**Background**
Factories and large buildings that take power at 10 kV need it stepped down to 400 V on their own ground. We need a three-phase, oil-immersed distribution transformer with a conservator, for a fenced outdoor yard. The fence is the guard, so terminals may be bare.

**Goals**
- 1,250 kVA, 10 kV to 400 V, 50 Hz, Dyn11, cooled without fans or pumps.
- Ratio adjustable by two steps of 2.5% each way, with the power off and the tank closed.
- Losses at most 1,600 W idle and 12,500 W more at full load.
- Top oil at most 60 K above the air, in air from -25 to 40 °C. The oil level stays readable from -25 to 100 °C of oil.
- Gas, low oil level, overheating and pressure relief each signal by a 220 V, 0.3 A contact. All contacts are wired to one terminal point.

**Constraints**
- At most 2,650 mm long, 1,250 mm wide and 2,500 mm high; at most 4,000 kg with oil.
- Impedance 6.5%, ±10%. It survives a short circuit at the 400 V terminals for 2 s.
- HV side: 75 kV impulse, 28 kV AC, and at least 120 mm through air.
- Tank tight at 15 kPa. Fault pressure is released below 40 kPa and leaves no lasting set.
- Road transport at 1 g sideways.
- Foundation: four M16 bolts on an 820 mm square. HV cables end in M12 lugs. LV busbars are 100 mm wide, with four M12 bolts at 50 mm. Oil-plant hoses have DN40 PN6 flanges.
- 300 a year, made by a transformer works with its own winding, sheet-metal and welding shops. Its sheet-forming line folds sheet but can't press beads into it.

The designer's answer:

## What 1,250 kVA fixes

Line currents are 72.2 A and 1,804 A. At 6.5% impedance a short circuit draws 1,804 / 0.065 = 27.8 kA, with a first peak of 71 kA at most. Other load cases are 35 kPa at the relief valve plus about 11 kPa of oil head on the floor, taken as 50 kPa in all, and 1 g on the road.

Each LV phase gives 231 V. With 18 turns that is 12.83 V a turn, so the delta HV coil needs 10,000 / 12.83 = 779 turns, and 818 with all taps. A core of 346 cm² then runs at 12.83 / (4.44 × 50 × 0.0346) = 1.67 T.

## Choices that the limits decide

| Choice | Option | Result |
|---|---|---|
| Current density | **2.2 A/mm²** | about 10.9 kW load loss |
| | 1.5 A/mm² | some 380 kg more copper; up to 4,130 kg |
| | 2.8 A/mm² | load loss near 13.8 kW; over the limit |
| Cooling fins | **on all four walls, 250 and 275 deep** | 1,118 mm wide |
| | long walls only | 358 deep for the same area; 1,334 mm wide |
| Fin sheets | **1.5 mm with two inner stays** | about 90 MPa |
| | 1.5 mm, unstayed | about 800 MPa |
| | 4.5 mm, unstayed | 90 MPa for three times the steel |
| Conservator drum | **across, beyond one end** | 2,370 mm long |
| | lengthwise, beyond one end | 315 longer; 2,685 mm |
| | above the bushings | in the way of the HV cables and of the slings that lift cover and core |
| Tap switch | **one shaft for three phases** | phases can't be set apart |
| | one handle a phase | three oil seals, and a wrong setting is possible |

## Shedding 12.2 kW through thin fins

The long walls have 33 fins each and the end walls 13, all 980 high. With their tips they offer 47 m², so 12,200 W is 260 W/m². I estimate the top oil at 56 K over the air.

Relief pressure and oil head put about 44 kPa on the fins' feet; I reckon with 48. A 1.5 sheet held every 92 mm sees 0.048 × 92² / (2 × 1.5²) = 90 MPa. As we can't press beads, each stay is a roll-formed channel, 5.8 across in the 6 mm gap, spot-welded to both sheets. The fin walls also push outward on the tray, at 0.05 × 980 / 2 = 25 N/mm, so a frame of 12 mm girth bars surrounds it.

## Keeping the bushings full

The drum's floor is at 1,635 mm, 50 above the HV porcelains, so oil always stands over them. The drum holds 125 litres and is filled to 36 at 20 °C. Total oil is 616 litres, which swells by about 0.46 litres a kelvin: 15 litres remain at -25 °C and 73 at 100 °C. The gauge reads 11 to 88. A rubber air cell keeps outside air off the oil.

Two beams carry the drum out from the cover. With hot oil about 230 kg acts 585 mm beyond the cover's edge, which puts roughly 6.6 kN on each inner M12 stud, or 78 MPa.

## Holding the coils in a short circuit

The LV coil is foil, 640 × 1.3; the HV coil is strip, 7.5 × 2.65, in ten layers. At the peak, 18 × 71,000 / 0.64 gives 2.0 MA/m in the gap between them and, as the field weakens toward the coils' ends, a mean pressure of about 2.4 MPa. Round coils would resist this as hoops, but the stepped core is 268 deep and only 140 wide, so the coils have long flat sides. These sides are wound solid, with oil ducts round the ends only. Neighbouring coils brace each other through packed boards. Each outermost side pushes with 2.4 × 198 × 640 = 300 kN on a 25 mm laminate board, which three cured glass girdles hold. Over 2 s, 33 A/mm² warms the copper by about 14 K.

## Hanging core and coils from the cover

Core, coils and clamps, about 2,100 kg, hang on four M20 rods, so leads are joined in the open and everything lifts out together. In the tank, rubber blocks under the feet take the weight. On the road, 50 mm posts under the cover brace the top and two 40 mm floor pins hold the feet.

The LV stems pass through a stainless inlay, because magnetic steel closed round a single 1,804 A stem would heat.

## Changing the ratio from outside

Under a screwed cap, a handle lifts out of its index hole and turns 60° a tap. A 21-tooth pinion of module 2 moves the rack 22 mm, the pitch of the contact pins. A stop pin halts the handle 3.5° past the last tap, with 1.7 mm left at the rack's end, so the teeth take no end torque.

## Pieces at 300 a year

At this volume, cutting and folding from program pays, and press tools for large pieces don't.

| Pieces | Material | Process and what it asks |
|---|---|---|
| Fin walls | steel DC01 | corrugated; plain folds, flat rims to lap |
| Fin stays | steel DC01 | roll-formed; one section |
| Tray, cover, drum heads, lugs | mild steel S235 | laser, some folded; one thickness each |
| Skids, beams, legs, bars | mild steel S235 | sawn stock sections, drilled |
| Relay line, air pipes | mild steel S235 | bent; straight lengths at the ends |
| Cabinet | steel DC01 | laser and bend, 2 mm |
| Core | grain-oriented electrical steel | sheared and stacked, mitred corners |
| Coils | copper winding | wound over one another on a mandrel |
| Bands, girdles | insulation winding | glass tape wound and cured in place |
| Blocks, cleats | densified wood | sawn and milled |
| Insulators | porcelain | turned, fired; seats ground |
| Terminal flags | brass CC754S | cast with draft; contact face milled |
| Tap carriers | BMC | moulded, 1° draft |
| Rack, pinion, contact bar | phenolic laminate | sawn, turned and cut |

Bought: gas relay, level gauge, thermometer, relief valve, oil valves, breather, air cell, flexible copper connectors, terminals, glands and fasteners.

## Order of assembly

1. Weld and paint tank, cover and conservator.
2. Stack lower yoke and limbs, lower the coils on, pack the gaps, close the top yoke and wind the girdles.
3. Fit bushings and tap switch to the cover, hang the core from it and join the leads.
4. Lower all into the tank and bolt the cover down; its gasket is squeezed from 8 to 6 on stop bars. Plug the relief valve's boss, blank the relay line's elbow, fill the tank with oil, hold it at 40 kPa, let the pressure off and gauge its fins. Then draw the oil down below the boss and fit the relief valve.
5. Add conservator, relay line, cabinet and duct; wire the contacts; fill up with oil.

## Check against the brief

- **Rating and taps:** ratio 779 / 18 = 43.3, as 10,000 / 231 asks; 39 turns each way give 5% in two steps; coil A lies between lines A and B, which gives Dyn11; five taps, set with the tank closed. Met, but the 1,250 kVA hang on the oil rise.
- **Losses:** estimated 1,350 W and 10,850 W. To be tested.
- **Oil rise:** estimated 56 K. To be tested. The fins shed only about 13 kW at 60 K, so losses at both limits together would overheat the oil. If the test finds more than 13 kW, the fins must be deeper; the width leaves 66 mm a side.
- **Oil level:** 15 to 73 litres, within the gauge. Met by calculation.
- **Contacts at one point:** missed. Gas, level and temperature reach the cabinet. The relief valve's lead is too short; it ends loose beside the fins, for the site to extend and fix. Before release, the valve must get a lead that reaches the cabinet, and the cabinet one more gland. That takes about 2.4 m of lead instead of 1.1. Its way over the cover and through the duct, clear of the thermometer's capillary and the gas relay's cable, is still to be worked out, and so is a terminal for its earth core. The model has neither the longer lead nor the gland.
- **Size:** 2,370 × 1,120 × 2,250, within 2,650 × 1,250 × 2,500. Met.
- **Mass:** 3,275 kg is the figure of a comparable unit. My own sum runs up to 3,750 kg, still under 4,000. To be weighed.
- **Impedance:** estimated 6.3%, inside 5.85 to 7.15%. To be tested. It would raise the fault current to 28.6 kA, 3% over the design figure, and the push on each end board to about 320 kN. Boards and girdles must be worked out for that before release.
- **Short circuit:** to be tested.
- **HV insulation:** the air gap is 270 between phases and about 215 to the clamp studs, where 120 is asked. Met. Impulse and AC are to be tested.
- **Pressure:** the relief valve is rated 35 kPa, 5 under the limit; its maker has yet to confirm that its tolerance stays inside that. Tightness and lasting set are to be tested. The stays need about 4,000 spot welds inside narrow fins, where they can hardly be inspected. If they tear, a fin could burst and spray hot oil. So every tank is filled, held at 40 kPa with a plug in place of the relief valve, and its fins are gauged for lasting bulge. A tank that keeps a bulge isn't delivered.
- **Transport:** the hanger rods reach an estimated 160 MPa. To be tested. The drum's studs are reckoned at rest only; their load at 1 g sideways is still to be calculated.
- **Interfaces:** M16 holes on an 820 square, M12 HV stems, flags 100 wide with four M12 holes at 50, and a DN40 PN6 drain flange. Met.

design.py (build123d, millimetres) builds the pieces and their assembly, and ends with product, the parts list, where each made piece names the folder of its shop programs. Its other words: bodies: what moves as one, the first standing still; joins: how the copies of a body hold; joints: a tree, each at 0 in the pose drawn; after: joints that move first; holds_by: the pair that keeps a setting, or hand, or load; stops: copies that meet at the end of a range; couples: gears, screws, belts and cables; followers: pushed along until they touch; springs: their two ends; order: each copy with the way it comes from, and how far; show: about six seconds of the product at work; comes_out: pulls right out; bends: pressed aside as the other moves; in_place: wound, tied or threaded where it sits; carries: the load of its use; yearly: how many are made in a year; spec: the ratings, loads, sizes and flows of such a product; drives: what moves each axis; tools: tool points with their payload; unit: two parts of one bought reducer or screw; harnesses: wires and cables with their ends, holds and runs, cut to length; fills: oil, gas, sand, potting or vacuum in a vessel, not drawn. Part 1 of 6:

FILE: design.py
"""Three-phase oil-immersed distribution transformer with conservator: 1250 kVA, 10 / 0.4 kV, Dyn11, ONAN."""

from functools import cache
from math import acos, asin, atan2, cos, degrees, hypot, pi, radians, sin, sqrt, tan

from build123d import *


UP, DOWN, RIGHT, LEFT, BACK, FRONT = (0, 0, 1), (0, 0, -1), (1, 0, 0), (-1, 0, 0), (0, 1, 0), (0, -1, 0)
SIDES = (-1, 1)
CORNERS = [(i, j) for j in SIDES for i in SIDES]  # front left, front right, rear left, rear right
STANDING = (Align.CENTER, Align.CENTER, Align.MIN)
HANGING = (Align.CENTER, Align.CENTER, Align.MAX)

# 779 turns in delta to 18 in star give 10 kV to 400 V, at 12.8 V a turn and 1.67 T in 346 cm2 of steel. Both windings carry 2.2 A/mm2, and the
# 16 mm gap between them gives 6.3% impedance. 47 m2 of fins shed the 12.2 kW of losses with the top oil 56 K over the air.
KVA, HV_VOLTS, LV_VOLTS, HZ = 1250, 10000, 400, 50

# Fasteners by thread: across flats, head height, nut height; washers: bore, outside, thickness
HEXAGONS = {5: (8, 3.5, 4.7), 6: (10, 4, 5.2), 8: (13, 5.3, 6.8), 10: (16, 6.4, 8.4), 12: (18, 7.5, 10.8), 16: (24, 10, 14.8), 20: (30, 12.5, 18), 42: (65, 26, 21)}
WASHERS = {5: (5.3, 20, 1.5), 12: (13, 24, 2.5), 16: (17, 30, 3)}
LOCK_NUT_H = {12: 6, 16: 8}
SPRING_WASHERS = {  # conical, DIN 6796 but for the largest; drawn pressed flat
    5: (5.3, 11, 1.2), 6: (6.4, 14, 1.5), 8: (8.4, 18, 2), 10: (10.5, 23, 2.5), 12: (13, 29, 3), 20: (21, 45, 5), 42: (43, 90, 3.5)}
CLEAR = {5: 5.5, 8: 9, 10: 11, 12: 14, 16: 18, 20: 22}
RELIEFS = {1.75: (1.3, 4), 2: (1.5, 4), 3: (2.2, 6)}  # thread reliefs by pitch: depth to DIN 76, width
WELD_PLAY = 0.3  # a hole is so much wider than what is welded into it

# Flanges: outside, thickness, bolt circle, gasket's recess, bolts, thread
DN20 = (105, 14, 75, 56, 4, 12)  # EN 1092-1 PN16 drilling
VENT_BLANK = (DN20[0], 6, *DN20[2:])
DN40 = (130, 14, 100, 74, 4, 12)  # EN 1092-1 PN6 drilling
DN50 = (125, 14, 125, 82, 4, 12)  # square flange of a 50 mm gas relay
HATCH = (275, 12, 250, 230, 8, 10)
DRUM_END = (530, 10, 500, 484, 16, 10)
GAUGE = (170, 12, 145, 132, 4, 8)
SEAL_T, SEAL_GAP = 5, 4  # flat NBR seals, free and squeezed; each lies in a recess that deep, so its joint closes hard
SEAL_PLAY, SEAL_BULGE = 0.2, 3  # a flange's gasket fits its recess and spreads inward; a seal on a thread has room to spread outward
LAND_INSET = 5  # the land round a recess ends so far short of the flange's edge

# Skids and tank
SKID_H, SKID_W, SKID_T, SKID_L, SKID_GAUGE = 120, 55, 6, 900, 820
TANK_X, TANK_Y = 520, 305  # half sizes, outside
TRAY_T, TRAY_R = 4, 5  # what a fin wall is welded to is at most three times as thick as its sheet
FLOOR_Z = SKID_H + TRAY_T
FLOOR_RIB_Y, FLOOR_RIB_H, FLOOR_RIB_T = 100, 50, 10
GIRTH_Z, LONG_GIRTH_W, END_GIRTH_W, GIRTH_T = 243, 90, 60, 12  # the frame round the tray takes the fin walls' thrust, 25 N/mm when the relief valve lifts
FIN_Z0, FIN_Z1, FIN_PITCH = 280, 1260, 45
FIN_T, FIN_GAP, FIN_END, FIN_RIM = 1.5, 6, 15.5, 10  # sheet, oil gap, flat ends and lapped rims
FIN_W = FIN_GAP + 2 * FIN_T
WALL_Z, WALL_H = FIN_Z0 - FIN_RIM, FIN_Z1 - FIN_Z0 + 2 * FIN_RIM
LONG_FINS, LONG_DEPTH, END_FINS, END_DEPTH = 33, 250, 13, 275
LONG_SPAN, END_SPAN = ((n - 1) * FIN_PITCH + FIN_W for n in (LONG_FINS, END_FINS))
FIN_STAYS, FIN_STAY_L, FIN_STAY_LEG, FIN_STAY_PLAY = 2, 840, 14, 0.2  # in each fin; a leg is over two weld nuggets wide
FIN_STAY_R = (FIN_GAP - FIN_STAY_PLAY) / 2 - FIN_T
WING_L, WING_DEPTH, WING_T, WING_POST_T = 210, 15, 3, 4  # oil passage behind the fins that overhang the tank
WING_STAY_X, WING_STAY_L = 13.5 * FIN_PITCH, 760
TIE_T, TOP_TIE_H, LOW_TIE_H = 4, 20, 12
NECK_T, NECK_H, RIM_W, RIM_T, RIM_INSET = 4, 35, 60, 15, 5
NECK_Z = FIN_Z1 - 1
RIM_Z = NECK_Z + NECK_H
MOUTH_X, MOUTH_Y = TANK_X - RIM_INSET, TANK_Y - RIM_INSET
GASKET_T, STOP = 8, 6  # cover gasket and the square bar that limits its squeeze
GUSSET_X, GUSSET_W, GUSSET_T = 350, 20, 8
HOOK_T, HOOK_REACH, HOOK_BACK, HOOK_NOSE_W, HOOK_ROUND = 20, 110, 24, 20, 22
HOOK_MOUTH, HOOK_THROAT_W, HOOK_THROAT_H, HOOK_THROAT_R = 22, 26, 34, 10  # from the fins' tops; for the eye of a 16 mm wire rope
SKID_BRACE_Y, SKID_BRACE_L, SKID_BRACE_TOE = 280, 60, 10
EARTH_X, EARTH_Z, EARTH_L = 15, 155, 20
FRAME_T = 3
# Plate frames: centre x and z, outside, window, rivet holes apart
MAKER_FRAME = ((-144, 1028), (260, 165), (170, 92), (234, 90))
RATING_FRAME = ((-144, 690), (252, 360), (165, 240), (222, 330))
WARNING_FRAME = ((174, 991), (180, 240), (100, 182), (150, 210))
DRAIN_X, DRAIN_Z, DRAIN_L, DRAIN_D, DRAIN_WALL = 715, 205, 120, 48.3, 3.2
PORT_D, PORT_L, PORT_THREAD, PORT_PITCH, PORT_RECESS, PORT_GRIP, SAMPLE_Z = 40, 24, 24, 2, 34, 20, 170  # sockets of the filler plug and the sampling valve

# Cover
COVER_X, COVER_Y, COVER_T = MOUTH_X + RIM_W, MOUTH_Y + RIM_W, 10
COVER_Z = RIM_Z + RIM_T + STOP
TOP_Z = COVER_Z + COVER_T
BOLT_PITCH_X, BOLT_PITCH_Y = 78, 83
BOLT_XS = [k * BOLT_PITCH_X for k in range(-7, 8)]
BOLT_YS = [k * BOLT_PITCH_Y for k in range(-3, 4)]
BOLT_X, BOLT_Y = BOLT_XS[-1], BOLT_YS[-1] + BOLT_PITCH_Y
RIM_HOLES = [(x, j * BOLT_Y) for j in SIDES for x in BOLT_XS] + [(i * BOLT_X, y) for i in SIDES for y in BOLT_YS]
LUG_X, LUG_Y, LUG_W, LUG_H, LUG_T = 495, 160, 70, 75, 20  # slung from a spreader beam, which keeps the slings off the bushings
RELIEF_AT, RELIEF_BOSS_D, RELIEF_BOSS_H, RELIEF_GLAND = (474, 60), 55, 24, (-14, -42, 90)
RELIEF_THREAD, RELIEF_PITCH, RELIEF_RECESS, RELIEF_GRIP = 36, 2, 46, 22
POCKETS, POCKET_D, POCKET_H = [(479, -230), (150, -60)], 22, 37
POCKET_HEAD_D, POCKET_THREAD, POCKET_PITCH, POCKET_TAP_L = 28, 16, 1.5, 18
POCKET_L, POCKET_WALL, POCKET_END_T, BULB_D, BULB_L = 130, 3.5, 3, 12, 70  # the pocket reaches 120 into the oil, and the bulb lies at its bottom
PROBE_OUTLET = (16, 15)  # where the capillary leaves the probe's head: radius and height
BOND_HOLE, BOND_W, BOND_T = (BOLT_XS[3], BOLT_Y), 24, 1  # strap that earths the cover to the rim

# Bushings
LV_XS, LV_Y = [-300, -100, 100, 300], -160  # c, b, a, n
LV_HOLE, LV_SPIGOT, LV_STEM, LV_PITCH = 70, 66, 42, 3  # EN 50386, 1 kV 2000 A, stem M42 x 3
LV_TOP, LV_NECK_R, LV_GROOVES, LV_CAP_D, LV_CAP_T, CAP_EDGE = 99, 35, (76, 88), 68, 8, 1
LV_CAP_RECESS, LV_SEAL_D, STEM_SEAL_GRIP = 58, 53, 0.5  # a seal is stretched onto its stem
LV_DISC_SPRING = (43, 66, 5)  # bore, outside, thickness; pressed by 0.6 of its 0.8 mm cone, it keeps 18 kN on the porcelain at 690 MPa (DIN 2092)
STOP_RING_D, STOP_RING_BORE = 100, 90  # under each porcelain
LV_UNDER, LV_COLLAR_D, LV_COLLAR, BRAZE_GAP, BOARD_T = 33, 65, 10, 0.1, 2  # lower insulator, stem collar and pressboard washer
INLAY_L, INLAY_W, INLAY_R = 740, 140, 30  # non-magnetic plate round the LV stems
FLAG_Z, FLAG_W, FLAG_H, FLAG_T, FLAG_HOLES = 1459, 100, 172, 12, 50  # four M12 holes at the centres of a DIN 43675 pad
FLAG_BARREL_D, FLAG_BARREL_H, FLAG_WEB_Y, FLAG_PAD_Y, FLAG_PAD_Z, FLAG_FILLET = 62, 70, 22.5, 25, 76, 4
FLAG_EAR_W, FLAG_EAR_Y, FLAG_SLIT, FLAG_BOLT_Y, FLAG_BOLT_ZS = 30, -55, 3, -42, (20, 56)
FLAG_NECK_W, FLAG_FLARE_Z, FLAG_FLARE_R, FLAG_ROOT_R = 60, 42, 10, 3
LV_STEM_Z = COVER_Z - BOARD_T - LV_UNDER
LV_STEM_ENDS, LV_THREAD_LS = (-LV_COLLAR - 37, FLAG_Z + FLAG_BARREL_H - 3 - LV_STEM_Z), (28, 86)
HV_XS, HV_Y = [-300, 0, 300], 190  # C, B, A
HV_HOLE, HV_SPIGOT, HV_CIRCLE, HV_STEM, HV_PITCH = 74, 70, 123, 12, 1.75  # DIN 42531, 250 A: four M10 studs, stem M12
HV_FLANGE_TOP, HV_SHEDS, HV_SHED_R, HV_CORE_R, HV_TOP, HV_STEM_TOP = 24, (96, 155, 214), 57, 31, 260, 310
HV_CAP_D, HV_CAP_T = 30, 10
HV_CAP_RECESS, HV_SEAL_D = 25, 21
HV_TAIL, HV_STEM_L, HV_THREAD_LS, HV_INLET_D, HV_INLET_Z = 70, 420, (29, 39), 6, -45
HV_BORE, HV_THROAT, HV_SLEEVE_D, HV_SLEEVE_L = 20, 13.5, 16, 275
HV_KEY_L, HV_KEY_W, HV_KEY_H, HV_SLOT_W, HV_SLOT_Z, PALM_T = 50, 25, 15, 26, -62, 3  # the stem's key, its slot in the porcelain, the lug under it
CLAW_TOE, CLAW_INSTEP, CLAW_HEEL, CLAW_W, CLAW_T = -20, 7, 15, 28, 12  # clamp feet
CLAW_SECTION = [(CLAW_TOE, 0, 1), (CLAW_INSTEP, 0, 1), (CLAW_INSTEP, -HV_FLANGE_TOP, 1), (CLAW_HEEL, -HV_FLANGE_TOP, 1), (CLAW_HEEL, CLAW_T, 4), (CLAW_TOE, CLAW_T, 4)]

# Core
LIMB_PITCH, WINDOW_H, STRIP_T = 312, 710, 0.27
PHASES = [-LIMB_PITCH, 0, LIMB_PITCH]
PACKETS = [(140, 100), (130, 114), (120, 121), (110, 125), (95, 130), (80, 132), (60, 134)]  # strip width, half stack
CORE_W, CORE_Y = PACKETS[0][0], PACKETS[-1][1]
FOOT_X, FOOT_W, FOOT_L, FOOT_T, FOOT_PAD_T, FLOOR_PIN_Y = 350, 80, 540, 15, 5, 230
BUFFER_W, BUFFER_T, BUFFER_GAP = 60, 20, 16  # rubber under the feet, free and under the weight of core and coils; it takes up 3 mm either way of the tank's depth
FLOOR_PIN_D, FLOOR_PIN_TIP, FLOOR_PIN_H, FLOOR_PIN_CONE, FOOT_HOLE, FOOT_SINK = 40, 8, 100, 60, 42, 50  # the pins catch the feet up to 21 mm off their place
PIN_PAD_W, PIN_PAD_T = 100, 8
FOOT_Z = FLOOR_Z + BUFFER_GAP
CORE_Z0 = FOOT_Z + FOOT_T + FOOT_PAD_T
CORE_Z1 = CORE_Z0 + WINDOW_H + 2 * CORE_W
CORE_Z = (CORE_Z0 + CORE_Z1) / 2
YOKE_RISE = (WINDOW_H + CORE_W) / 2
LINER_T, LINER_L, CLAMP_H, CLAMP_W, CLAMP_T, CLAMP_L = 3, 846, 100, 65, 10, 990  # the clamps stand out beyond the coils, and pass the tank's mouth by 20 mm
CLAMP_Y = CORE_Y + LINER_T
CLAMP_ZS = (CORE_Z0 + CLAMP_H / 2, CORE_Z1 - CLAMP_H / 2)
YOKE_STUD_X, YOKE_STUD_L, YOKE_ZS = 405, 350, (CORE_Z - YOKE_RISE, CORE_Z + YOKE_RISE)
RIB_W, RIB_T, CORE_LUG_X = 50, 6, 400
ROD_XS, ROD_Y, ROD_L = [-470, -LIMB_PITCH / 2, LIMB_PITCH / 2, 470], 186, 860
ROD_SPAN = CORE_Z1 - CORE_Z0 - 2 * CLAMP_H
HANGER_X, HANGER_Y, HANGER_D, HANGER_L, HANGER_GRIP = 440, 176, 20, 100, 30
HANGER_BOSS_D, HANGER_BOSS_H = 50, 140  # stiff posts down to the clamps' nuts; they brace core and coils against the 1 g of transport
STRAP_X, STRAP_Y, STRAP_W, STRAP_T, STRAP_DROP = 90, 108, 25, 0.5, 55
BANDS, BAND_PITCH, BAND_W, BAND_T = 4, 180, 30, 0.5
YOKE_BAND_X, YOKE_BAND_T = 125, 1.5

# Coils: rounded rectangles, each layer between two corner radii; the tube clears the banded limb by 3 mm or more all round
FORM_X, FORM_Y = 30, 99  # centres of the corners
BAR_W, BAR_T, BAR_R, BAR_EDGE, BAR_COVER_T = 60, 10, 12, 3, 1
COIL_Y = -BAR_T / 2  # the start bar lies in front of the tube
TUBE_R, LV_R, LV_DUCT, BARRIER_R, HV_R, HV_DUCT = (44, 46), (46, 77), 59, (87, 89), (93, 130), 109
HUMP = BAR_T + BAR_COVER_T  # barrier and HV coil are built out by so much over the finish bar, which thus has the whole gap
HUMP_SLANT = acos(LV_R[1] / (LV_R[1] + HUMP))
COOLING_DUCT, DUCT_BLEND, SOLID_Y = 5, 2.5, 114  # the ducts run round the coils' ends only: the long sides are solid, for the 2.4 MPa of a short circuit
END_STICKS, END_STICK_PITCH, CORNER_STICK_ANGLE, SIDE_STICKS, SIDE_STICK_PITCH = 2, 36, 60, 5, 45
LIMB_WEDGES, LIMB_WEDGE_W, LIMB_WEDGE_PITCH = 3, 60, 63  # on each long side
WINDING_H, END_RING_H = 640, 20  # the copper, and the insulation beyond each of its ends
COIL_H = WINDING_H + 2 * END_RING_H
COIL_Z0, COIL_Z1 = CORE_Z - COIL_H / 2, CORE_Z + COIL_H / 2
LV_TURNS, LV_FOIL, LV_PAPER = 18, (WINDING_H, 1.3), 0.125  # epoxy-dotted paper runs in with the foil, as wide as the whole coil
HV_TURNS, HV_RATED_TURNS, HV_STRIP = 818, 779, (7.5, 2.65)  # enamelled half-hard strip, 220 MPa proof stress
HV_LAYERS, HV_PAPER = 10, 0.5  # epoxy-dotted paper between the layers bonds each half of the coil into one shell
COIL_BAND_H, COIL_BAND_T = 600, 1
COIL_R = HV_R[1] + COIL_BAND_T
COIL_X = FORM_X + COIL_R - 2 * COOLING_DUCT  # half the width over the long sides
END_BOARD_W, END_BOARD_T, END_BOARD_EDGE = 250, 25, 12
GIRDLES, GIRDLE_PITCH, GIRDLE_W, GIRDLE_T = 3, 220, 160, 3
BLOCK_X, BLOCK_W, BLOCK_L, BLOCK_H = 70, 70, 100, (ROD_SPAN - COIL_H) / 2
END_BLOCK_X, END_BLOCK_W, END_BLOCK_L = LIMB_PITCH + FORM_X + (sum(HV_R) - 3 * COOLING_DUCT) / 2, 40, 344
SPACER_Y, SPACER_L, SPACER_W, SPACER_T = 55, 86, 50, (WINDOW_H - COIL_H) / 2 - LINER_T
SPACER_REBATE = YOKE_BAND_X + BAND_W / 2 + 1 - (LIMB_PITCH - SPACER_L) / 2
OIL_WAY_W, OIL_WAY_H, OIL_WAY_PITCH = 10, 8, 35

# Leads
START_Y, START_KNEE, BAR_TOP, FINISH_Y, FINISH_KNEE, FINISH_TOP = -229, 1035, 1095, -249, 1017, 1145
START_PATH, FINISH_PATH = (  # from inside and from outside the LV coil
    [(COIL_Y - FORM_Y - r, 0), (COIL_Y - FORM_Y - r, knee - COIL_Z0), (riser, knee - COIL_Z0), (riser, top - COIL_Z0)]
    for r, knee, riser, top in ((LV_R[0] - BAR_T / 2, START_KNEE, START_Y, BAR_TOP), (LV_R[1] + BAR_T / 2, FINISH_KNEE, FINISH_Y, FINISH_TOP)))
LINK_Y, BRAZED_LAP, NEUTRAL_X, STAR_Z = START_Y + BAR_T, 40, 245, BAR_TOP - BAR_W / 2
TAB_W, TAB_Z = 90, LV_STEM_Z - LV_COLLAR - BAR_T / 2
LAP_H, LAP_HOLE_D, LAP_HOLE_PITCH, FLEXIBLE_BOW = 50, 13.5, 44, 12  # two M12 join a link to its flexible
LAP_Z = BAR_TOP + BAR_W + LAP_H / 2
BRACKET_Y, BRACKET_W, BRACKET_T = CLAMP_Y + CLAMP_W, 30, 10
CLEAT_X, CLEAT_Z, CLEAT_L, CLEAT_H, CLEAT_T, CLEAT_CAP_T, LEAD_POST_T = 200, 1090, 820, 40, 25, 15, 18
CLEAT_Y = BRACKET_Y + BRACKET_T + LEAD_POST_T
BRACE_XS, BRACE_Z = (-360, 50, 360), (BAR_TOP + FINISH_TOP) / 2  # three bolts clamp all the LV leads to the upper front clamp
STAR_CLEAT_H, STAR_PLAY, STAR_SINK_D, STAR_SINK_L, BAND_WAY_W, BAND_WAY_H = 130, 1, 28, 10, 34, 2
LEAD_MM2, TAP_LEAD_MM2, LEAD_D, TAP_LEAD_D = 25, 16, 8.7, 7.3  # stranded copper under 1.1 mm of crepe paper
LEAD_GRIP, LEAD_PLAY = 0.5, 0.3  # a groove is so much shallower, and a groove or hole so much wider, than its lead
LEAD_XS = [-70, -50, -30, -10, 10, 30, 50, 70]  # finish, six taps, start
LEAD_GROOVES = {LEAD_D: (LEAD_XS[0], LEAD_XS[-1]), TAP_LEAD_D: LEAD_XS[1:-1]}
LEAD_Y, LEAD_Z, LEAD_BEND, TAP_LEAD_BEND = CLEAT_Y + CLEAT_T, 965, 24, 20
CRIMP_Z, TAP_LEAD_Z, TAP_LEAD_YS = 1140, 1185, (195, 85)  # the tap leads cross the clamp midway between it and the stems, then slant to their pins
PALM_W, BARREL_D, BARREL_BORE, BARREL_L, CABLE_LUG_L = 22, 10, 7, 20, 38  # tubular lug, 25 mm2, with a wide M12 palm
PALM_Z = TOP_Z + HV_SLOT_Z - BOARD_T - HV_KEY_H - PALM_T  # where a stem's two lugs lie back to back
LUG_Z = PALM_Z + BARREL_D / 2
LEAD_POST_W, LEAD_POST_TOP, LEAD_TUBE_D, LEAD_TUBE_BORE, LEAD_TUBE_Z, LEAD_TUBE_XS = 65, 1295, 16, 10, 1278, (-345, 220)

# Tap changer
TAP_X, TAP_Y, CAP_D, CAP_H, CAP_SEAT = -110, 20, 66, 60, 10
CAP_THREAD, CAP_PITCH, CAP_THREAD_L, CAP_CROWN, CAP_ROOF, CAP_WELL = 56, 2, 16, 10, 3, 30
CAP_FLUTES, CAP_FLUTE_D, CAP_FLUTE_DEPTH, CAP_FLUTE_Z = 8, 12, 2.5, 26
GLAND_H, GLAND_FLANGE, GLAND_SPIGOT, GLAND_DROP, CAP_SEAL_BORE, CAP_SEAL_T = 25, 7.5, 40, 25, 51.5, 3
SHAFT_D, SHAFT_PLAY, SQUARE, SQUARE_PLAY, JOURNAL_D, JOURNAL_L, SHAFT_TAP_L = 16, 0.06, 10, 0.1, 10, 20, 14
ORING_ZS, GROOVE_D, GROOVE_W, LEAD_IN = (0, 12), 12, 3.4, (0.5, 1.5)  # for O-rings 12 x 2.5
HANDLE_T, HANDLE_FLATS, HANDLE_H, HANDLE_LIFT, HANDLE_SEAT = 15, 24, 28, 6, 20
HANDLE_HUB_R, HANDLE_NOSE_R, HANDLE_NOSE_ANGLE, HANDLE_FILLETS = 14, 26, 45, (6, 3)
CAP_SHOULDER = GLAND_H + HANDLE_T + 1 - CAP_SEAT
INDEX_R, INDEX_D, INDEX_HOLE, INDEX_SINK, INDEX_DEPTH, TAP_ANGLE = 20, 6, 6.2, 8, 7, 60
STOP_PIN_D, STOP_PIN_L, STOP_PIN_WALL, STOP_PIN_SLIT, STOP_PIN_GRIP = 8, 26, 1.5, 1, 14  # opposite the middle tap's hole
TAP_RANGE = 180 - HANDLE_NOSE_ANGLE - degrees(asin(STOP_PIN_D / 2 / INDEX_R))  # each way; the pin stops the handle 3.5 degrees past the last tap
HANDLE_SPRING, CONTACT_SPRING = (17, 1.1, 3, 21), (11, 1.2, 7, 33)  # outside, wire, active coils, free length
MODULE, TEETH, BACKLASH, HUB_D, RACK_W, RACK_T, RACK_GAPS = 2, 21, 0.2, 28, 25, 12, 21
PITCH_R = MODULE * TEETH / 2
TAP_STEP = PITCH_R * radians(TAP_ANGLE)
RACK_TRAVEL = 2 * TAP_STEP + 3  # each way between the end posts, 1.7 mm more than the handle's stop lets it go
GROUPS = [-95, 95, 285]  # the three sets of contacts, from the shaft
PIN_XS = [g + (k - 2.5) * TAP_STEP for g in GROUPS for k in range(6)]
PIN_Z, PIN_D, PIN_TIGHT, PIN_FRONT, PIN_REAR, TAP_BAR_W, TAP_BAR_H = 1215, 8, 0.06, 39, 35, 20, 30
PIN_HEAD_D, SOCKET_D, SOCKET_L = 10, 5.5, 15  # for a 16 mm2 lead
CARRIER_L, CARRIER_WALL, CARRIER_PLAY, CARRIER_DRAFT, CARRIER_MOUTH = 42, 6, 0.3, 1, PIN_HEAD_D + 2
CARRIER_RIB_H, CARRIER_RIB_T, CARRIER_EARS, CARRIER_EAR_W, CARRIER_FILLET, TAP_BAR_EDGE = 14, 5, 70, 24, 1.5, 2
RACK_Z, RACK_SCREW_X, SPRING_RECESS = 1270, 28, 2
BRIDGE_R, BRIDGE_BORE, BRIDGE_T, BRIDGE_EDGE, BRIDGE_Y = 15, 20, 16, 2, -31
PLUNGER_D, PLUNGER_HOLE, PLUNGER_L, PLUNGER_HEAD_D, PLUNGER_HEAD_T = 8, 8.2, 34, 15, 3
BRIDGE_Z = PIN_Z + sqrt((BRIDGE_R + PIN_D / 2) ** 2 - (TAP_STEP / 2) ** 2)
BRIDGE_SEAT = BRIDGE_R + PLUNGER_HEAD_T
POST_L, TAP_BOSS_H, CROSS_PIN_D, CROSS_PIN_Z = 70, 20, 4, 1291
PINION_Z = RACK_Z + 1
PINION_H = TOP_Z - GLAND_DROP - 0.5 - PINION_Z
SHAFT_SHOULDER, SHAFT_TOP = PIN_Z + TAP_BAR_H / 2 - TOP_Z, GLAND_H + HANDLE_H + HANDLE_LIFT
POST_XS = [g + i * (RACK_TRAVEL + CARRIER_L / 2 + POST_L / 2) for g, i in ((GROUPS[0], -1), (GROUPS[-1], 1))]

# Conservator and its frame
DRUM_X, DRUM_Z, DRUM_R, DRUM_Y0, DRUM_Y1 = -1160, 1862, 230, -384, 390
DRUM_T, DRUM_HEAD_T = 3, 6
BEAM, BEAM_T, BEAM_Y, BEAM_X0, BEAM_X1, PAD_T, BEAM_STUD_X = 80, 5, 280, -1358, -462, 10, -484
BEAM_Z = TOP_Z + PAD_T
BEAM_HOLES = [(-BOLT_X, j * BOLT_YS[-1]) for j in SIDES]
BEAM_STUDS = [(BEAM_STUD_X, y) for _, y in BEAM_HOLES]
DOUBLER_L, DOUBLER_T, BEAM_TIE_W, CLIP_YS, CLIP_REACH, CLIP_T = 160, 8, 40, (70, -150), 12, 1
LEG_X, LEG_W, LEG_BEVEL = 177, 40, 50
LEG_T, LEG_VENT_D, LEG_VENT_Z = 4, 6, 12
LEG_H = DRUM_Z - BEAM_Z - BEAM - DRUM_R / cos(radians(LEG_BEVEL)) + LEG_X * tan(radians(LEG_BEVEL))
DRUM_LUG_Y, DRUM_LUG_W, DRUM_LUG_H, DRUM_LUG_T, DRUM_LUG_HOLE = 220, 50, 35, 8, 16
HATCH_Z, HATCH_NECK, HATCH_NECK_H = 2132, 220, 60
HATCH_WALL, HATCH_BORE, CROWN_VENT_D = 4, 190, 10
CROWN_VENT_Z = HATCH_Z - SEAL_GAP / 2 - HATCH[1] - (DRUM_Z + DRUM_R - DRUM_T - CROWN_VENT_D / 2)
NOZZLE_D, NOZZLE_ROOT, NOZZLE_Z, SUMP_Z, VENT_Y = 35, 225, 2120, 1588, 305
FILLER_Y, FILLER_Z = -310, DRUM_Z + DRUM_R + 7
AIR_D, AIR_WALL, AIR_BENDS, AIR_X, AIR_SPIGOT = 26.9, 2.6, (80, 185), -1512, 40
BREATHER_TOP, BREATHER_Z, VENT_TOP, VENT_Z, VENT_L = 2234, 1575, 2218, 1622, 96
BREATHER_HEAD_D, BREATHER_HEAD_Z, BREATHER_HEAD_T, BREATHER_BOLT_R = 115, 90, 10, 48
JAR_D, JAR_L, JAR_NECK_D, JAR_FOOT_W, BREATHER_ROD_R = 72, 380, 48, 76, 42
STAY_DROP, STAY_H, STAY_W, STAY_T, U_BOLT_SPAN, U_BOLT_LEG = 90, 40, 35, 5, AIR_D + 8, 30
PIPE_Z, PIPE_D, PIPE_BORE, PIPE_BEND, ELBOW_X = 1480, 55, 50, 80, -485
RELAY_X, RELAY_L, WINDOW_Y, WINDOW_Z, FLAP_Y, FLAP_Z, RELAY_GLAND = -702, 185, 95, 33, -99, -19, (0, 82, 110)
VALVE_L, VALVE_TOP = 22, 66
VALVE_XS = (-975, RELAY_X + RELAY_L / 2 + SEAL_GAP + VALVE_L / 2)  # the relay can be shut off from both sides
CONNECTOR_L = RELAY_X - RELAY_L / 2 - VALVE_XS[0] - VALVE_L / 2 - 2 * SEAL_GAP
PIPE_WALL, SLUDGE_H = (PIPE_D - PIPE_BORE) / 2, 20  # the feed pipe stands above the drum's floor
FEED_PATH = [(0, DRUM_Z - DRUM_R + DRUM_T + SLUDGE_H - PIPE_Z), (0, 0), (VALVE_XS[0] - VALVE_L / 2 - SEAL_GAP - DRUM_X, 0)]
ELBOW_PATH = [(0, COVER_Z - PIPE_Z), (0, 0), (VALVE_XS[1] + VALVE_L / 2 + SEAL_GAP - ELBOW_X, 0)]
BREATHER_PATH, VENT_PATH = (  # up from a joint on the drum, over, and down the far side
    [(0, -AIR_SPIGOT), (0, top - start), (AIR_X - DRUM_X, top - start), (AIR_X - DRUM_X, end - start)]
    for start, top, end in ((HATCH_Z, BREATHER_TOP, BREATHER_Z + SEAL_GAP / 2), (NOZZLE_Z, VENT_TOP, VENT_Z + VENT_L / 2 + SEAL_GAP)))
DRUM_OPENINGS = [(y, d + WELD_PLAY, way) for y, d, way in (
    (0, HATCH_NECK, UP), (FILLER_Y, PORT_D, UP), (VENT_Y, NOZZLE_D, UP), (VENT_Y, NOZZLE_D, DOWN), (0, PIPE_D, DOWN))]
GAUGE_Z, GAUGE_BOSS_T, DIAL_OUT, DIAL_DROP, DIAL_TILT, DIAL_D = 1718, 25, 108, 28, 20, 186
NEEDLE_AT, DIAL_SWEEP = 42, 240
# The float stands at the 36 l that the drum holds at 20 C. The dial reads from 11 to 88 l, and the air cell gives way up to 113 l: 12% of swell.
SPINDLE_L, FLOAT_ARM, FLOAT_D, FLOAT_RISE, GAUGE_RATIO, CELL_R = 170, 300, 70, 7, -5, 194
CELL_LOOP_Y, CELL_HOOK_Z, CELL_HOOK_T, CELL_HOOK_H, CELL_HOOK_NOSE = 190, 212, 5, 7, 4
GAUGE_Y = DRUM_Y0 - DRUM_HEAD_T - GAUGE_BOSS_T - SEAL_GAP
DIAL_AT = (DRUM_X, GAUGE_Y - DIAL_OUT, GAUGE_Z - DIAL_DROP)
GAUGE_OUTLET, GAUGE_ELBOW = Rot(0, 0, -25) * Location((0, -DIAL_D / 2 - 1, -21), (90, 0, 0)), (0, -34, 15)
DIAL_AXIS = (0, cos(radians(DIAL_TILT)), sin(radians(DIAL_TILT)))
FLOAT_AT = tuple(p + SPINDLE_L * a for p, a in zip(DIAL_AT, DIAL_AXIS))
FLOAT_RANGE = sorted((i * DIAL_SWEEP / 2 - NEEDLE_AT) / GAUGE_RATIO for i in SIDES)
HOT_OIL_Z = FLOAT_AT[2] + FLOAT_ARM * sin(radians(FLOAT_RISE + FLOAT_RANGE[1])) + FLOAT_D / 2

# Cable duct and terminal cabinet
DUCT_W, DUCT_H, DUCT_T, DUCT_X0, DUCT_X1, DUCT_Z0 = 75, 50, 2, -960, 475, 918
DUCT_Y, DUCT_Z, DROP_X = -BEAM_Y - DUCT_W / 2, BEAM_Z + DUCT_H / 2, DUCT_X0 + DUCT_H / 2
DUCT_STUDS = [(-4.5 * BOLT_PITCH_X, -258), (5.5 * BOLT_PITCH_X, -258)]
DUCT_SLOT_X, DUCT_SLOT_Z, SLOT_L, SLOT_W = 442, 1372, 24, 8
DUCT_BRACKET_X, DUCT_BRACKET_W, DUCT_BRACKET_L, DUCT_BRACKET_T = -645, 40, 125, 5
DUCT_SCREW_D, DUCT_SCREW_L, DUCT_SCREW_PILOT, DUCT_SCREW_HOLE = 6.3, 16, 5.4, 8
DUCT_INLET_X, DUCT_OUTLET_Z, CABLE_HOLE, GROMMET_BORE = -785, 1235, 20, 12
CAPILLARY_D, CAPILLARY_HOOK_W, CAPILLARY_HOOK_T = 4, 12, 2  # the thermometer's sheathed capillary lies in open hooks
DUCT_HOOK_XS, BEAM_HOOK_XS = (350, 100, -150, -400), (-680, -930)
DUCT_HOOK_Z, BEAM_HOOK_Z = 1370, 1385
BOX_X0, BOX_X1, BOX_FLANGE_X, BOX_Z0, BOX_T = BEAM_X0, -1010, -952, 903, 2
BOX_Y0, BOX_Y1 = -BEAM_Y, -160  # depth
BOX_H = BEAM_Z - BOX_Z0 - 2 * BOX_T
BOX_X, BOX_Z = (BOX_X0 + BOX_X1) / 2, (BOX_Z0 + BEAM_Z) / 2
HINGE_X, HINGE_L, HINGE_GAP, DOOR_SIDE_GAP, DOOR_END_GAP = -1330, 410, 4, 14, 4
HINGE_PIN_D, HINGE_PIN_L = 3, 425  # it is drawn out from below to take the door off
DOOR_W, DOOR_H = BOX_X1 - BOX_T - DOOR_SIDE_GAP - HINGE_X, BOX_H - 2 * DOOR_END_GAP
DOOR_LIP, SIDE_SEAL_T, END_SEAL_T, SEAL_BEVEL = 20, 20, 6, 10  # the door's lips squeeze the sponge strips by 30 and 33%
END_SEAL_XS = (HINGE_X - HINGE_GAP, BOX_X1 - BOX_T - SIDE_SEAL_T)
SLOTS_AT, SLOT_PITCH = (-1162, 1036), 200
SLOTS = [(SLOTS_AT[0] + i * SLOT_PITCH / 2, SLOTS_AT[1] + k * SLOT_PITCH / 2) for i, k in CORNERS]
LATCH_AT, LATCH_W, LATCH_NOSE, LATCH_TAB_L, LATCH_TAB_T, LATCH_HOLE, LATCH_SCREW_L = (-1110, -244), 20, 12, 40, 3, 6, 12
KEEPER, KEEPER_T, KEEPER_XS = 30, 5, (-10, 115)
LEAF_W, LEAF_T, LEAF_R, LEAF_SLANT, LEAF_FREE, LEAF_Z, LEAF_SCREW_XS = 25, 0.8, 4, 27, 21, 23, (87, 105)  # the door's spring
ROOF_BOLT_X, ROOF_BOLT_Y, ROOF_BAR_L, ROOF_BAR_W, ROOF_BAR_T = 150, -235, 336, 40, 6
ROOF_BOLTS = [(BOX_X + i * ROOF_BOLT_X, ROOF_BOLT_Y) for i in SIDES]
ROOF_GLAND, SIDE_GLAND, REAR_GLAND = (-1338, -182), (-225, DUCT_OUTLET_Z + 15), (-1080, 950)  # the relay's cable rises to its gland and sheds rain
GLAND_HOLE, SITE_GLAND_HOLE = 16.3, 25.3
RAIL_Z, RAIL_L, RAIL_SCREW_X, POLES, EARTH_POLES, POLE_PITCH = 1090, 250, 100, 16, (2, 7, 12, 15), 8
TERMINAL_HALF, MOUTH_H, MOUTH_D, MOUTH_L = 23, 22, 5, 12  # a terminal's two wire mouths
METER_X, METER_Z, METER_R, METER_SCREW_X = BOX_X - 20, 1230, 60, 25  # a screwdriver reaches its screws between the cables
METER_NOSE_D, METER_NOSE_L, METER_STEM_Y, NIPPLE_D, NIPPLE_L = 16, 8, 25, 9, 12  # the gland in its back, and the ferrules at both ends of its capillary
BOX_STUD, DOOR_STUD, STUD_FLANGE_T = (-1050, 1150), (-1295, 1070), 0.8  # earth studs
RING_LUG_T, RING_LUG_L, RING_BARREL_Z = 1, 20, 2.8

# Signal cables and what holds them
CORE_MM2, EARTH_MM2, EARTH_WIRE_D = 1.5, 4, 4.2
CABLE_DS, CABLE_BEND = {3: 7.1, 5: 8.8}, 40  # diameters by the number of cores
TIE_BAR_W, TIE_BAR_T, TIE_BAR_FOOT = 16, 2, 16  # the strip of tie rails and bridges
TIE_RAIL_L, TIE_RAIL_H, TIE_RAIL_ZS, TIE_SLOTS, TIE_SLOT, TIE_SLOT_PITCH = 180, 40, (1190, 1010), 8, (8, 6), 20  # over and under the terminals
TIE_BRIDGE_L, TIE_BRIDGE_H, LEG_TIE_ZS, BOX_TIE = 30, 14.5, (1630, 1490), (-1080, 1298)
GLAND_SEAL_H, JACKET_END_L = 9, 20  # where a gland grips its cable, and how far a jacket reaches past its last tie
GAUGE_BOW, DOOR_LOOP = (-1290, -355, 1628), (-1275, -240, 945)  # the gauge's cable swings out round the leg; the door's earth wire hangs in a U
RELAY_LOOP_Y, BEAM_RISE_YS, DUCT_CABLE_Y = 130, (-175, -235), DUCT_Y - 12  # the relay's cable drops behind the relay, climbs over the beam's flange and keeps to the duct's front
DRIP_PATH = [(DROP_X, 12 - BEAM_Y, DUCT_OUTLET_Z), (BOX_X1 + 37, *SIDE_GLAND)]
BEAM_END_BOW, ROOF_BOW = (BEAM_X1, -265, 1376), [(-1030, -235, 1392), (-1074, -158, 1362)]  # the capillary keeps off the edges of beam and roof
HOOK_SEAT_Z, CAPILLARY_BEND, CAPILLARY_LOOP_Z = 3, 50, 1095  # it hangs in a loop under the dial

# The relief valve's lead lies over the cover's edge and hangs beside the fins
RELIEF_DRAPE = [(535, -100, 1358), (655, -260, 1308), (722, -350, 1275), (787, -385, 1065), (774, -400, 880)]
RELIEF_JACKET_END, RELIEF_TIP = (750, -414, 760), (742, -414, 710)

# Bosses that are tapped after welding: outside, height, thread, pitch, tapped depth, seal's recess
EARTH_BOSS = (28, EARTH_L, 12, 1.75, 17)
HANGER_BOSS = (HANGER_BOSS_D, HANGER_BOSS_H, HANGER_D, 2.5, HANGER_GRIP + 5)
POCKET_HEAD = (POCKET_HEAD_D, POCKET_H, POCKET_THREAD, POCKET_PITCH, POCKET_TAP_L)
TAP_BOSS = (TAP_BAR_W, TAP_BOSS_H, 8, 1.25, 16)
OIL_PORT = (PORT_D, PORT_L, PORT_THREAD, PORT_PITCH, PORT_L, PORT_RECESS)
RELIEF_BOSS = (RELIEF_BOSS_D, RELIEF_BOSS_H, RELIEF_THREAD, RELIEF_PITCH, RELIEF_BOSS_H, RELIEF_RECESS)


# ---------------------------------------------------------------- Shapes that many pieces share


def at(x=0, y=0, z=0, way=UP):
    """A place whose z axis points along way."""
    turns = {UP: (0, 0, 0), DOWN: (180, 0, 0), RIGHT: (0, 90, 0), LEFT: (0, -90, 0), BACK: (-90, 0, 0), FRONT: (90, 0, 0)}
    return Location((x, y, z), turns[way])


def plate(length, width, thickness, holes=(), corner=0):
    """A plate or flat bar on z = 0; holes are (x, y, diameter)."""
    with BuildPart() as p:
        with BuildSketch():
            if corner:
                RectangleRounded(length, width, corner)
            else:
                Rectangle(length, width)
            for x, y, d in holes:
                with Locations((x, y)):
                    Circle(d / 2, mode=Mode.SUBTRACT)
        extrude(amount=thickness)
    return p.part


def ring(outside, bore, height):
    with BuildPart() as p:
        Cylinder(outside / 2, height, align=STANDING)
        Hole(bore / 2)
    return p.part


def turned(*profile):
    """A body of revolution about z from (radius, z) corners; a third number rounds that corner."""
    with BuildPart() as p:
        with BuildSketch(Plane.XZ) as s:
            Polygon(*[c[:2] for c in profile], align=None)
            for r, z, radius in (c for c in profile if len(c) == 3):
                fillet(s.vertices().sort_by_distance((r, z, 0))[0], radius)
        revolve(axis=Axis.Z)
    return p.part


def boss(outside, height, d, pitch, tapped, recess=0):
    """Its foot on z = 0, its thread at the top. A fitting's collar seats on the rim round the recess."""
    with BuildPart() as p:
        add(ring(outside, round(d - pitch, 1), height))
        with Locations((0, 0, height)):
            Hole(d / 2, tapped)
            if recess:
                Hole(recess / 2, SEAL_GAP)
    return p.part


def coil_spring(spring, fitted):
    outside, wire, *_ = spring
    return ring(outside, outside - 2 * wire, fitted)


def channel(length, height, width, wall):
    """A channel along x, centred in x and z, its back on y = 0 and its flanges toward +y."""
    with BuildPart() as p:
        with BuildSketch(Plane.YZ):
            Rectangle(width, height, align=(Align.MIN, Align.CENTER))
            with Locations((wall, 0)):
                Rectangle(width, height - 2 * wall, align=(Align.MIN, Align.CENTER), mode=Mode.SUBTRACT)
        extrude(amount=length / 2, both=True)
    return p.part


def folded(plane, path, width, thickness, radius, edge=0):
    """A strip bent along a middle line in plane, with that inside radius; its width is centred on the plane, and edge rounds its section."""
    with BuildPart() as p:
        with BuildLine(plane) as middle:
            FilletPolyline(*path, radius=radius + thickness / 2)
        start, second = (plane.from_local_coords(c) for c in path[:2])
        with BuildSketch(Plane(start, x_dir=plane.z_dir, z_dir=second - start)) as s:
            Rectangle(width, thickness)
            if edge:
                fillet(s.vertices(), edge)
        sweep(path=middle.wire())
    return p.part


def bent_pipe(path, outside, wall, radius):
    """A pipe along (x, z) corners."""
    with BuildPart() as p:
        with BuildLine(Plane.XZ) as middle:
            FilletPolyline(*path, radius=radius)
        start, second = (Plane.XZ.from_local_coords(c) for c in path[:2])
        with BuildSketch(Plane(start, x_dir=BACK, z_dir=second - start)):
            Circle(outside / 2)
            Circle(outside / 2 - wall, mode=Mode.SUBTRACT)
        sweep(path=middle.wire())
    return p.part


def row(count, pitch):
    """Even steps about 0."""
    return [(k - (count - 1) / 2) * pitch for k in range(count)]


def circle_of(diameter, count, first):
    return [(diameter / 2 * cos(a), diameter / 2 * sin(a)) for a in (radians(first + 360 * k / count) for k in range(count))]


def bolt_circle(kind):
    _, _, circle, _, count, _ = kind
    return circle_of(circle, count, 0 if kind == DRUM_END else 180 / count)


def flange(kind, bore=0, thickness=None, tapped=False, land=False):
    """A flange or blank, from its gasket's seat on z = 0 upward. A land stands round the gasket and meets the other flange."""
    outside, standard, _, recess, _, thread = kind
    with BuildPart() as p:
        with BuildSketch() as outline:
            if kind == DN50:
                RectangleRounded(outside, outside, 14)
            else:
                Circle(outside / 2)
        extrude(amount=thickness or standard)
        if land:
            with BuildSketch():
                offset(outline.sketch, -LAND_INSET, mode=Mode.ADD)
                Circle(recess / 2, mode=Mode.SUBTRACT)
            extrude(amount=-SEAL_GAP)
        if bore:
            Hole(bore / 2)
        with Locations(bolt_circle(kind)):
            Hole((thread if tapped else CLEAR[thread]) / 2)
    return p.part


def gasket(kind, bore):
    return ring(kind[3] - SEAL_PLAY, bore, SEAL_T)


# ---------------------------------------------------------------- Standard parts


@cache
def hexagon(flats, height):
    corner, bevel = flats / sqrt(3), 0.06 * flats
    crown = turned((0, 0), (flats / 2, 0), (corner + 0.1, bevel), (corner + 0.1, height - bevel), (flats / 2, height), (0, height))
    with BuildPart() as p:
        with BuildSketch():
            RegularPolygon(corner, 6)
        extrude(amount=height)
        add(crown, mode=Mode.INTERSECT)
    return p.part


def make_bolt(d, length):
    head = hexagon(*HEXAGONS[d][:2])
    with BuildPart() as p:
        Cylinder(d / 2, length, align=HANGING)
        chamfer(p.edges().sort_by(Axis.Z)[0], 0.6)
        add(head)
    return p.part


def make_nut(d, flats=None, height=None):
    blank = hexagon(flats or HEXAGONS[d][0], height or HEXAGONS[d][2])
    with BuildPart() as p:
        add(blank)
        Hole(d / 2)
    return p.part


def make_washer(bore, outside, thickness):
    return ring(outside, bore, thickness)


def make_rod(d, length):
    with BuildPart() as p:
        Cylinder(d / 2, length, align=HANGING)
        chamfer(p.edges().filter_by(GeomType.CIRCLE), 0.6)
    return p.part


def make_weld_stud(d, length):
    r, collar = d / 2, 6.5
    return turned((0, 0), (collar, 0), (collar, 2), (r, 3), (r, length - 0.6), (r - 0.6, length), (0, length))


def make_earth_stud():  # M6, with a wide contact flange
    return turned((0, 0), (6, 0), (6, STUD_FLANGE_T), (3, STUD_FLANGE_T), (3, 11.5), (2.5, 12), (0, 12))

def make_ring_lug():  # M6 palm, its barrel toward +y
    with BuildPart() as p:
        with BuildSketch():
            Circle(6)
            Rectangle(5, RING_LUG_L - 4, align=(Align.CENTER, Align.MIN))
        extrude(amount=RING_LUG_T)
        with Locations(at(0, RING_LUG_L, RING_BARREL_Z, BACK)):
            Cylinder(3, 9, align=HANGING)
        Hole(3.2)
    return p.part


def make_pin(d, length):
    with BuildPart() as p:
        Cylinder(d / 2, length, align=STANDING)
        chamfer(p.edges().filter_by(GeomType.CIRCLE), min(d / 10, 0.6))
    return p.part


def make_stop_pin():
    """A heavy spring pin as fitted; free, it is 8.5 across. 40 N m on the tap handle bend it to 450 MPa."""
    with BuildPart() as p:
        add(make_pin(STOP_PIN_D, STOP_PIN_L))
        Hole(STOP_PIN_D / 2 - STOP_PIN_WALL)
        Box(STOP_PIN_D, STOP_PIN_SLIT, STOP_PIN_L, align=(Align.MAX, Align.CENTER, Align.MIN), mode=Mode.SUBTRACT)
    return p.part


def make_pan_screw(length):
    blank = turned((0, -length), (2.5, -length), (2.5, 0), (4.75, 0), (4.75, 3.7, 2), (0, 3.7))
    with BuildPart() as p:
        add(blank)
        with BuildSketch(Plane.XY.offset(3.7)):
            Rectangle(4.6, 1)
            Rectangle(1, 4.6)
        extrude(amount=-2, mode=Mode.SUBTRACT)
    return p.part


def make_tapping_screw():
    r, collar = DUCT_SCREW_D / 2, 6.75
    with BuildPart() as p:
        add([turned((0, -DUCT_SCREW_L), (r, 5 - DUCT_SCREW_L), (r, 0), (collar, 0), (collar, 1), (0, 1)), hexagon(10, 5.9)])
    return p.part


def make_o_ring():
    with BuildPart() as p:
        Torus(7.25, 1.25)
    return p.part


def make_cable_gland(cable):
    """Tightened on a cable of that diameter."""
    body, flats = turned((0, -8), (8, -8), (8, 0), (7.6, 0), (7.6, 5.5), (10.6, 5.5), (10.6, 19), (7.6, 25), (0, 25)), hexagon(19, 3.5)
    with BuildPart() as p:
        add([body, flats])
        Hole(cable / 2)
    return p.part


def make_site_gland():  # M25; a plug shuts it until the site's cable goes in
    with BuildPart() as p:
        add(turned((0, -8), (12.5, -8), (12.5, 0), (12, 0), (12, 8), (14, 8), (14, 26), (10, 32), (7, 32), (7, 35), (0, 35)))
        with BuildSketch(Plane.XY, Plane.XY.offset(10)):
            RegularPolygon(30 / sqrt(3), 6)
        extrude(amount=5)
    return p.part


def make_grommet(grip):
    r, bore, half, lip = CABLE_HOLE / 2, GROMMET_BORE / 2, grip / 2, 2
    return turned((bore, -half - lip), (r - 1, -half - lip), (r + 1, -half), (r, -half), (r, half), (r + lip, half), (r + lip, half + lip), (bore, half + lip))


def make_cable_clip():  # from its screw; the cable runs along y
    r = CABLE_DS[5] / 2
    with BuildPart() as p:
        with BuildSketch(Plane.XZ):
            with Locations((-CLIP_REACH, 0)):
                Rectangle(CLIP_REACH + 6, 2 * CLIP_T, align=Align.MIN)
            with Locations((-CLIP_REACH, r + CLIP_T)):
                Circle(r + CLIP_T)
                Circle(r, mode=Mode.SUBTRACT)
        extrude(amount=6, both=True)
        Hole(CLEAR[5] / 2)
    return p.part


def make_u_bolt():  # M8; from the pipe's axis, its legs toward +z
    r = U_BOLT_SPAN / 2
    with BuildPart() as p:
        with BuildLine(Plane.XZ) as middle:
            Line((-r, U_BOLT_LEG), (-r, 0))
            ThreePointArc((-r, 0), (0, -r), (r, 0))
            Line((r, 0), (r, U_BOLT_LEG))
        with BuildSketch(Plane((-r, 0, U_BOLT_LEG))):
            Circle(4)
        sweep(path=middle.wire())
    return p.part


# ---------------------------------------------------------------- Tank


def make_skid():
    with BuildPart() as p:
        add(channel(SKID_L, SKID_H, SKID_W, SKID_T))
        with Locations([(i * SKID_GAUGE / 2, SKID_W / 2, 0) for i in SIDES]):  # foundation bolts M16
            Cylinder(CLEAR[16] / 2, SKID_H, align=HANGING, mode=Mode.SUBTRACT)
        with Locations([at(i * SKID_GAUGE / 2, way=BACK) for i in SIDES]):  # hauling eyes
            Hole(14)
    return p.part


def make_tray():
    y, z, top = TANK_Y - TRAY_T / 2, TRAY_T / 2, FIN_Z0 - SKID_H
    return folded(Plane.YZ, [(-y, top), (-y, z), (y, z), (y, top)], 2 * TANK_X, TRAY_T, TRAY_R)


def tray_end(hole, z):
    with BuildPart() as p:
        with BuildSketch(Plane.YZ) as s:
            Rectangle(2 * (TANK_Y - TRAY_T) - WELD_PLAY, FIN_Z0 - FLOOR_Z, align=(Align.CENTER, Align.MIN))
            fillet(s.vertices().group_by(Axis.Y)[0], TRAY_R)
            with Locations((0, z - FLOOR_Z)):
                Circle((hole + WELD_PLAY) / 2, mode=Mode.SUBTRACT)
        extrude(amount=TRAY_T)
    return p.part


def make_tray_end():
    return tray_end(PORT_D, SAMPLE_Z)


def make_drain_end():
    return tray_end(DRAIN_D, DRAIN_Z)


def fin_wall(count, depth):
    """A corrugated wall from x = 0, its hollow fins toward +y and open to -y."""
    roots = [FIN_END + k * FIN_PITCH for k in range(count)]
    with BuildPart() as p:
        Box(roots[-1] + FIN_W + FIN_END, FIN_T, WALL_H, align=Align.MIN)
        with Locations([(x, 0, FIN_RIM) for x in roots]):
            Box(FIN_W, depth, FIN_Z1 - FIN_Z0, align=Align.MIN)
        with Locations([(x + FIN_T, 0, FIN_RIM + FIN_T) for x in roots]):
            Box(FIN_GAP, depth - FIN_T, FIN_Z1 - FIN_Z0 - 2 * FIN_T, align=Align.MIN, mode=Mode.SUBTRACT)
    return p.part


def make_long_fin_wall():
    return fin_wall(LONG_FINS, LONG_DEPTH)


def make_end_fin_wall():
    return fin_wall(END_FINS, END_DEPTH)


def make_fin_stay():
    """A channel of the fins' own sheet, from its line of welds, open toward the tank. It goes into a fin on a copper blade, whose stop sets it in line
    with the welder's electrodes and which backs the laps. Two of them hold a fin at 80 MPa under the relief pressure; the oil passes over and under them."""
    with BuildPart() as p:
        with BuildSketch():
            with Locations((0, FIN_STAY_LEG / 2)):
                for r, mode in ((FIN_STAY_R + FIN_T, Mode.ADD), (FIN_STAY_R, Mode.SUBTRACT)):
                    Circle(r, mode=mode)
                    Rectangle(2 * r, FIN_STAY_LEG, align=(Align.CENTER, Align.MAX), mode=mode)
        extrude(amount=FIN_STAY_L)
    return p.part


def make_wing_plate():
    """A shallow pan, its back on z = 0; its two flanges stand on the fin wall's rims."""
    y, z = (WALL_H - WING_T) / 2, WING_T / 2
    with BuildPart() as p:
        add(folded(Plane.YZ, [(-y, WING_DEPTH), (-y, z), (y, z), (y, WING_DEPTH)], WING_L, WING_T, WING_T))
        with Locations((WING_STAY_X - TANK_X - WING_L / 2, 0)):  # the stay is welded into this slot
            Box(WING_POST_T + WELD_PLAY, WING_STAY_L + 2 * WELD_PLAY, WING_T, align=STANDING, mode=Mode.SUBTRACT)
    return p.part


def make_wing_stay():
    """It ties the pan to the wall between two fins; the oil passes over and under it."""
    return plate(WING_POST_T, WING_DEPTH, WING_STAY_L)


def make_wing_post():
    """It shuts the pan's outer end."""
    return plate(WING_POST_T, WING_DEPTH, WALL_H)


def make_floor_rib():
    return plate(SKID_GAUGE - SKID_W, FLOOR_RIB_T, FLOOR_RIB_H)


def make_long_girth_bar():
    return plate(2 * (TANK_X + END_GIRTH_W), LONG_GIRTH_W, GIRTH_T)


def make_end_girth_bar():
    return plate(END_GIRTH_W, 2 * TANK_Y, GIRTH_T)


def make_long_top_tie():
    return plate(LONG_SPAN, TIE_T, TOP_TIE_H)


def make_long_low_tie():
    return plate(LONG_SPAN, TIE_T, LOW_TIE_H)


def make_end_top_tie():
    return plate(TIE_T, END_SPAN, TOP_TIE_H)


def make_end_low_tie():
    return plate(TIE_T, END_SPAN, LOW_TIE_H)


def make_long_neck_bar():
    return plate(2 * TANK_X, NECK_T, NECK_H)


def make_end_neck_bar():
    return plate(NECK_T, 2 * (TANK_Y - NECK_T), NECK_H)


def make_long_rim_bar():
    return plate(2 * COVER_X, RIM_W, RIM_T, [(x, BOLT_Y - MOUTH_Y - RIM_W / 2, CLEAR[12]) for x in BOLT_XS])


def make_end_rim_bar():
    return plate(RIM_W, 2 * MOUTH_Y, RIM_T, [(BOLT_X - MOUTH_X - RIM_W / 2, y, CLEAR[12]) for y in BOLT_YS])


def make_long_stop_bar():
    return plate(2 * COVER_X, STOP, STOP)


def make_end_stop_bar():
    return plate(STOP, 2 * (COVER_Y - STOP), STOP)


def make_gusset():
    return plate(GUSSET_T, GUSSET_W, GIRTH_Z - FLOOR_Z)
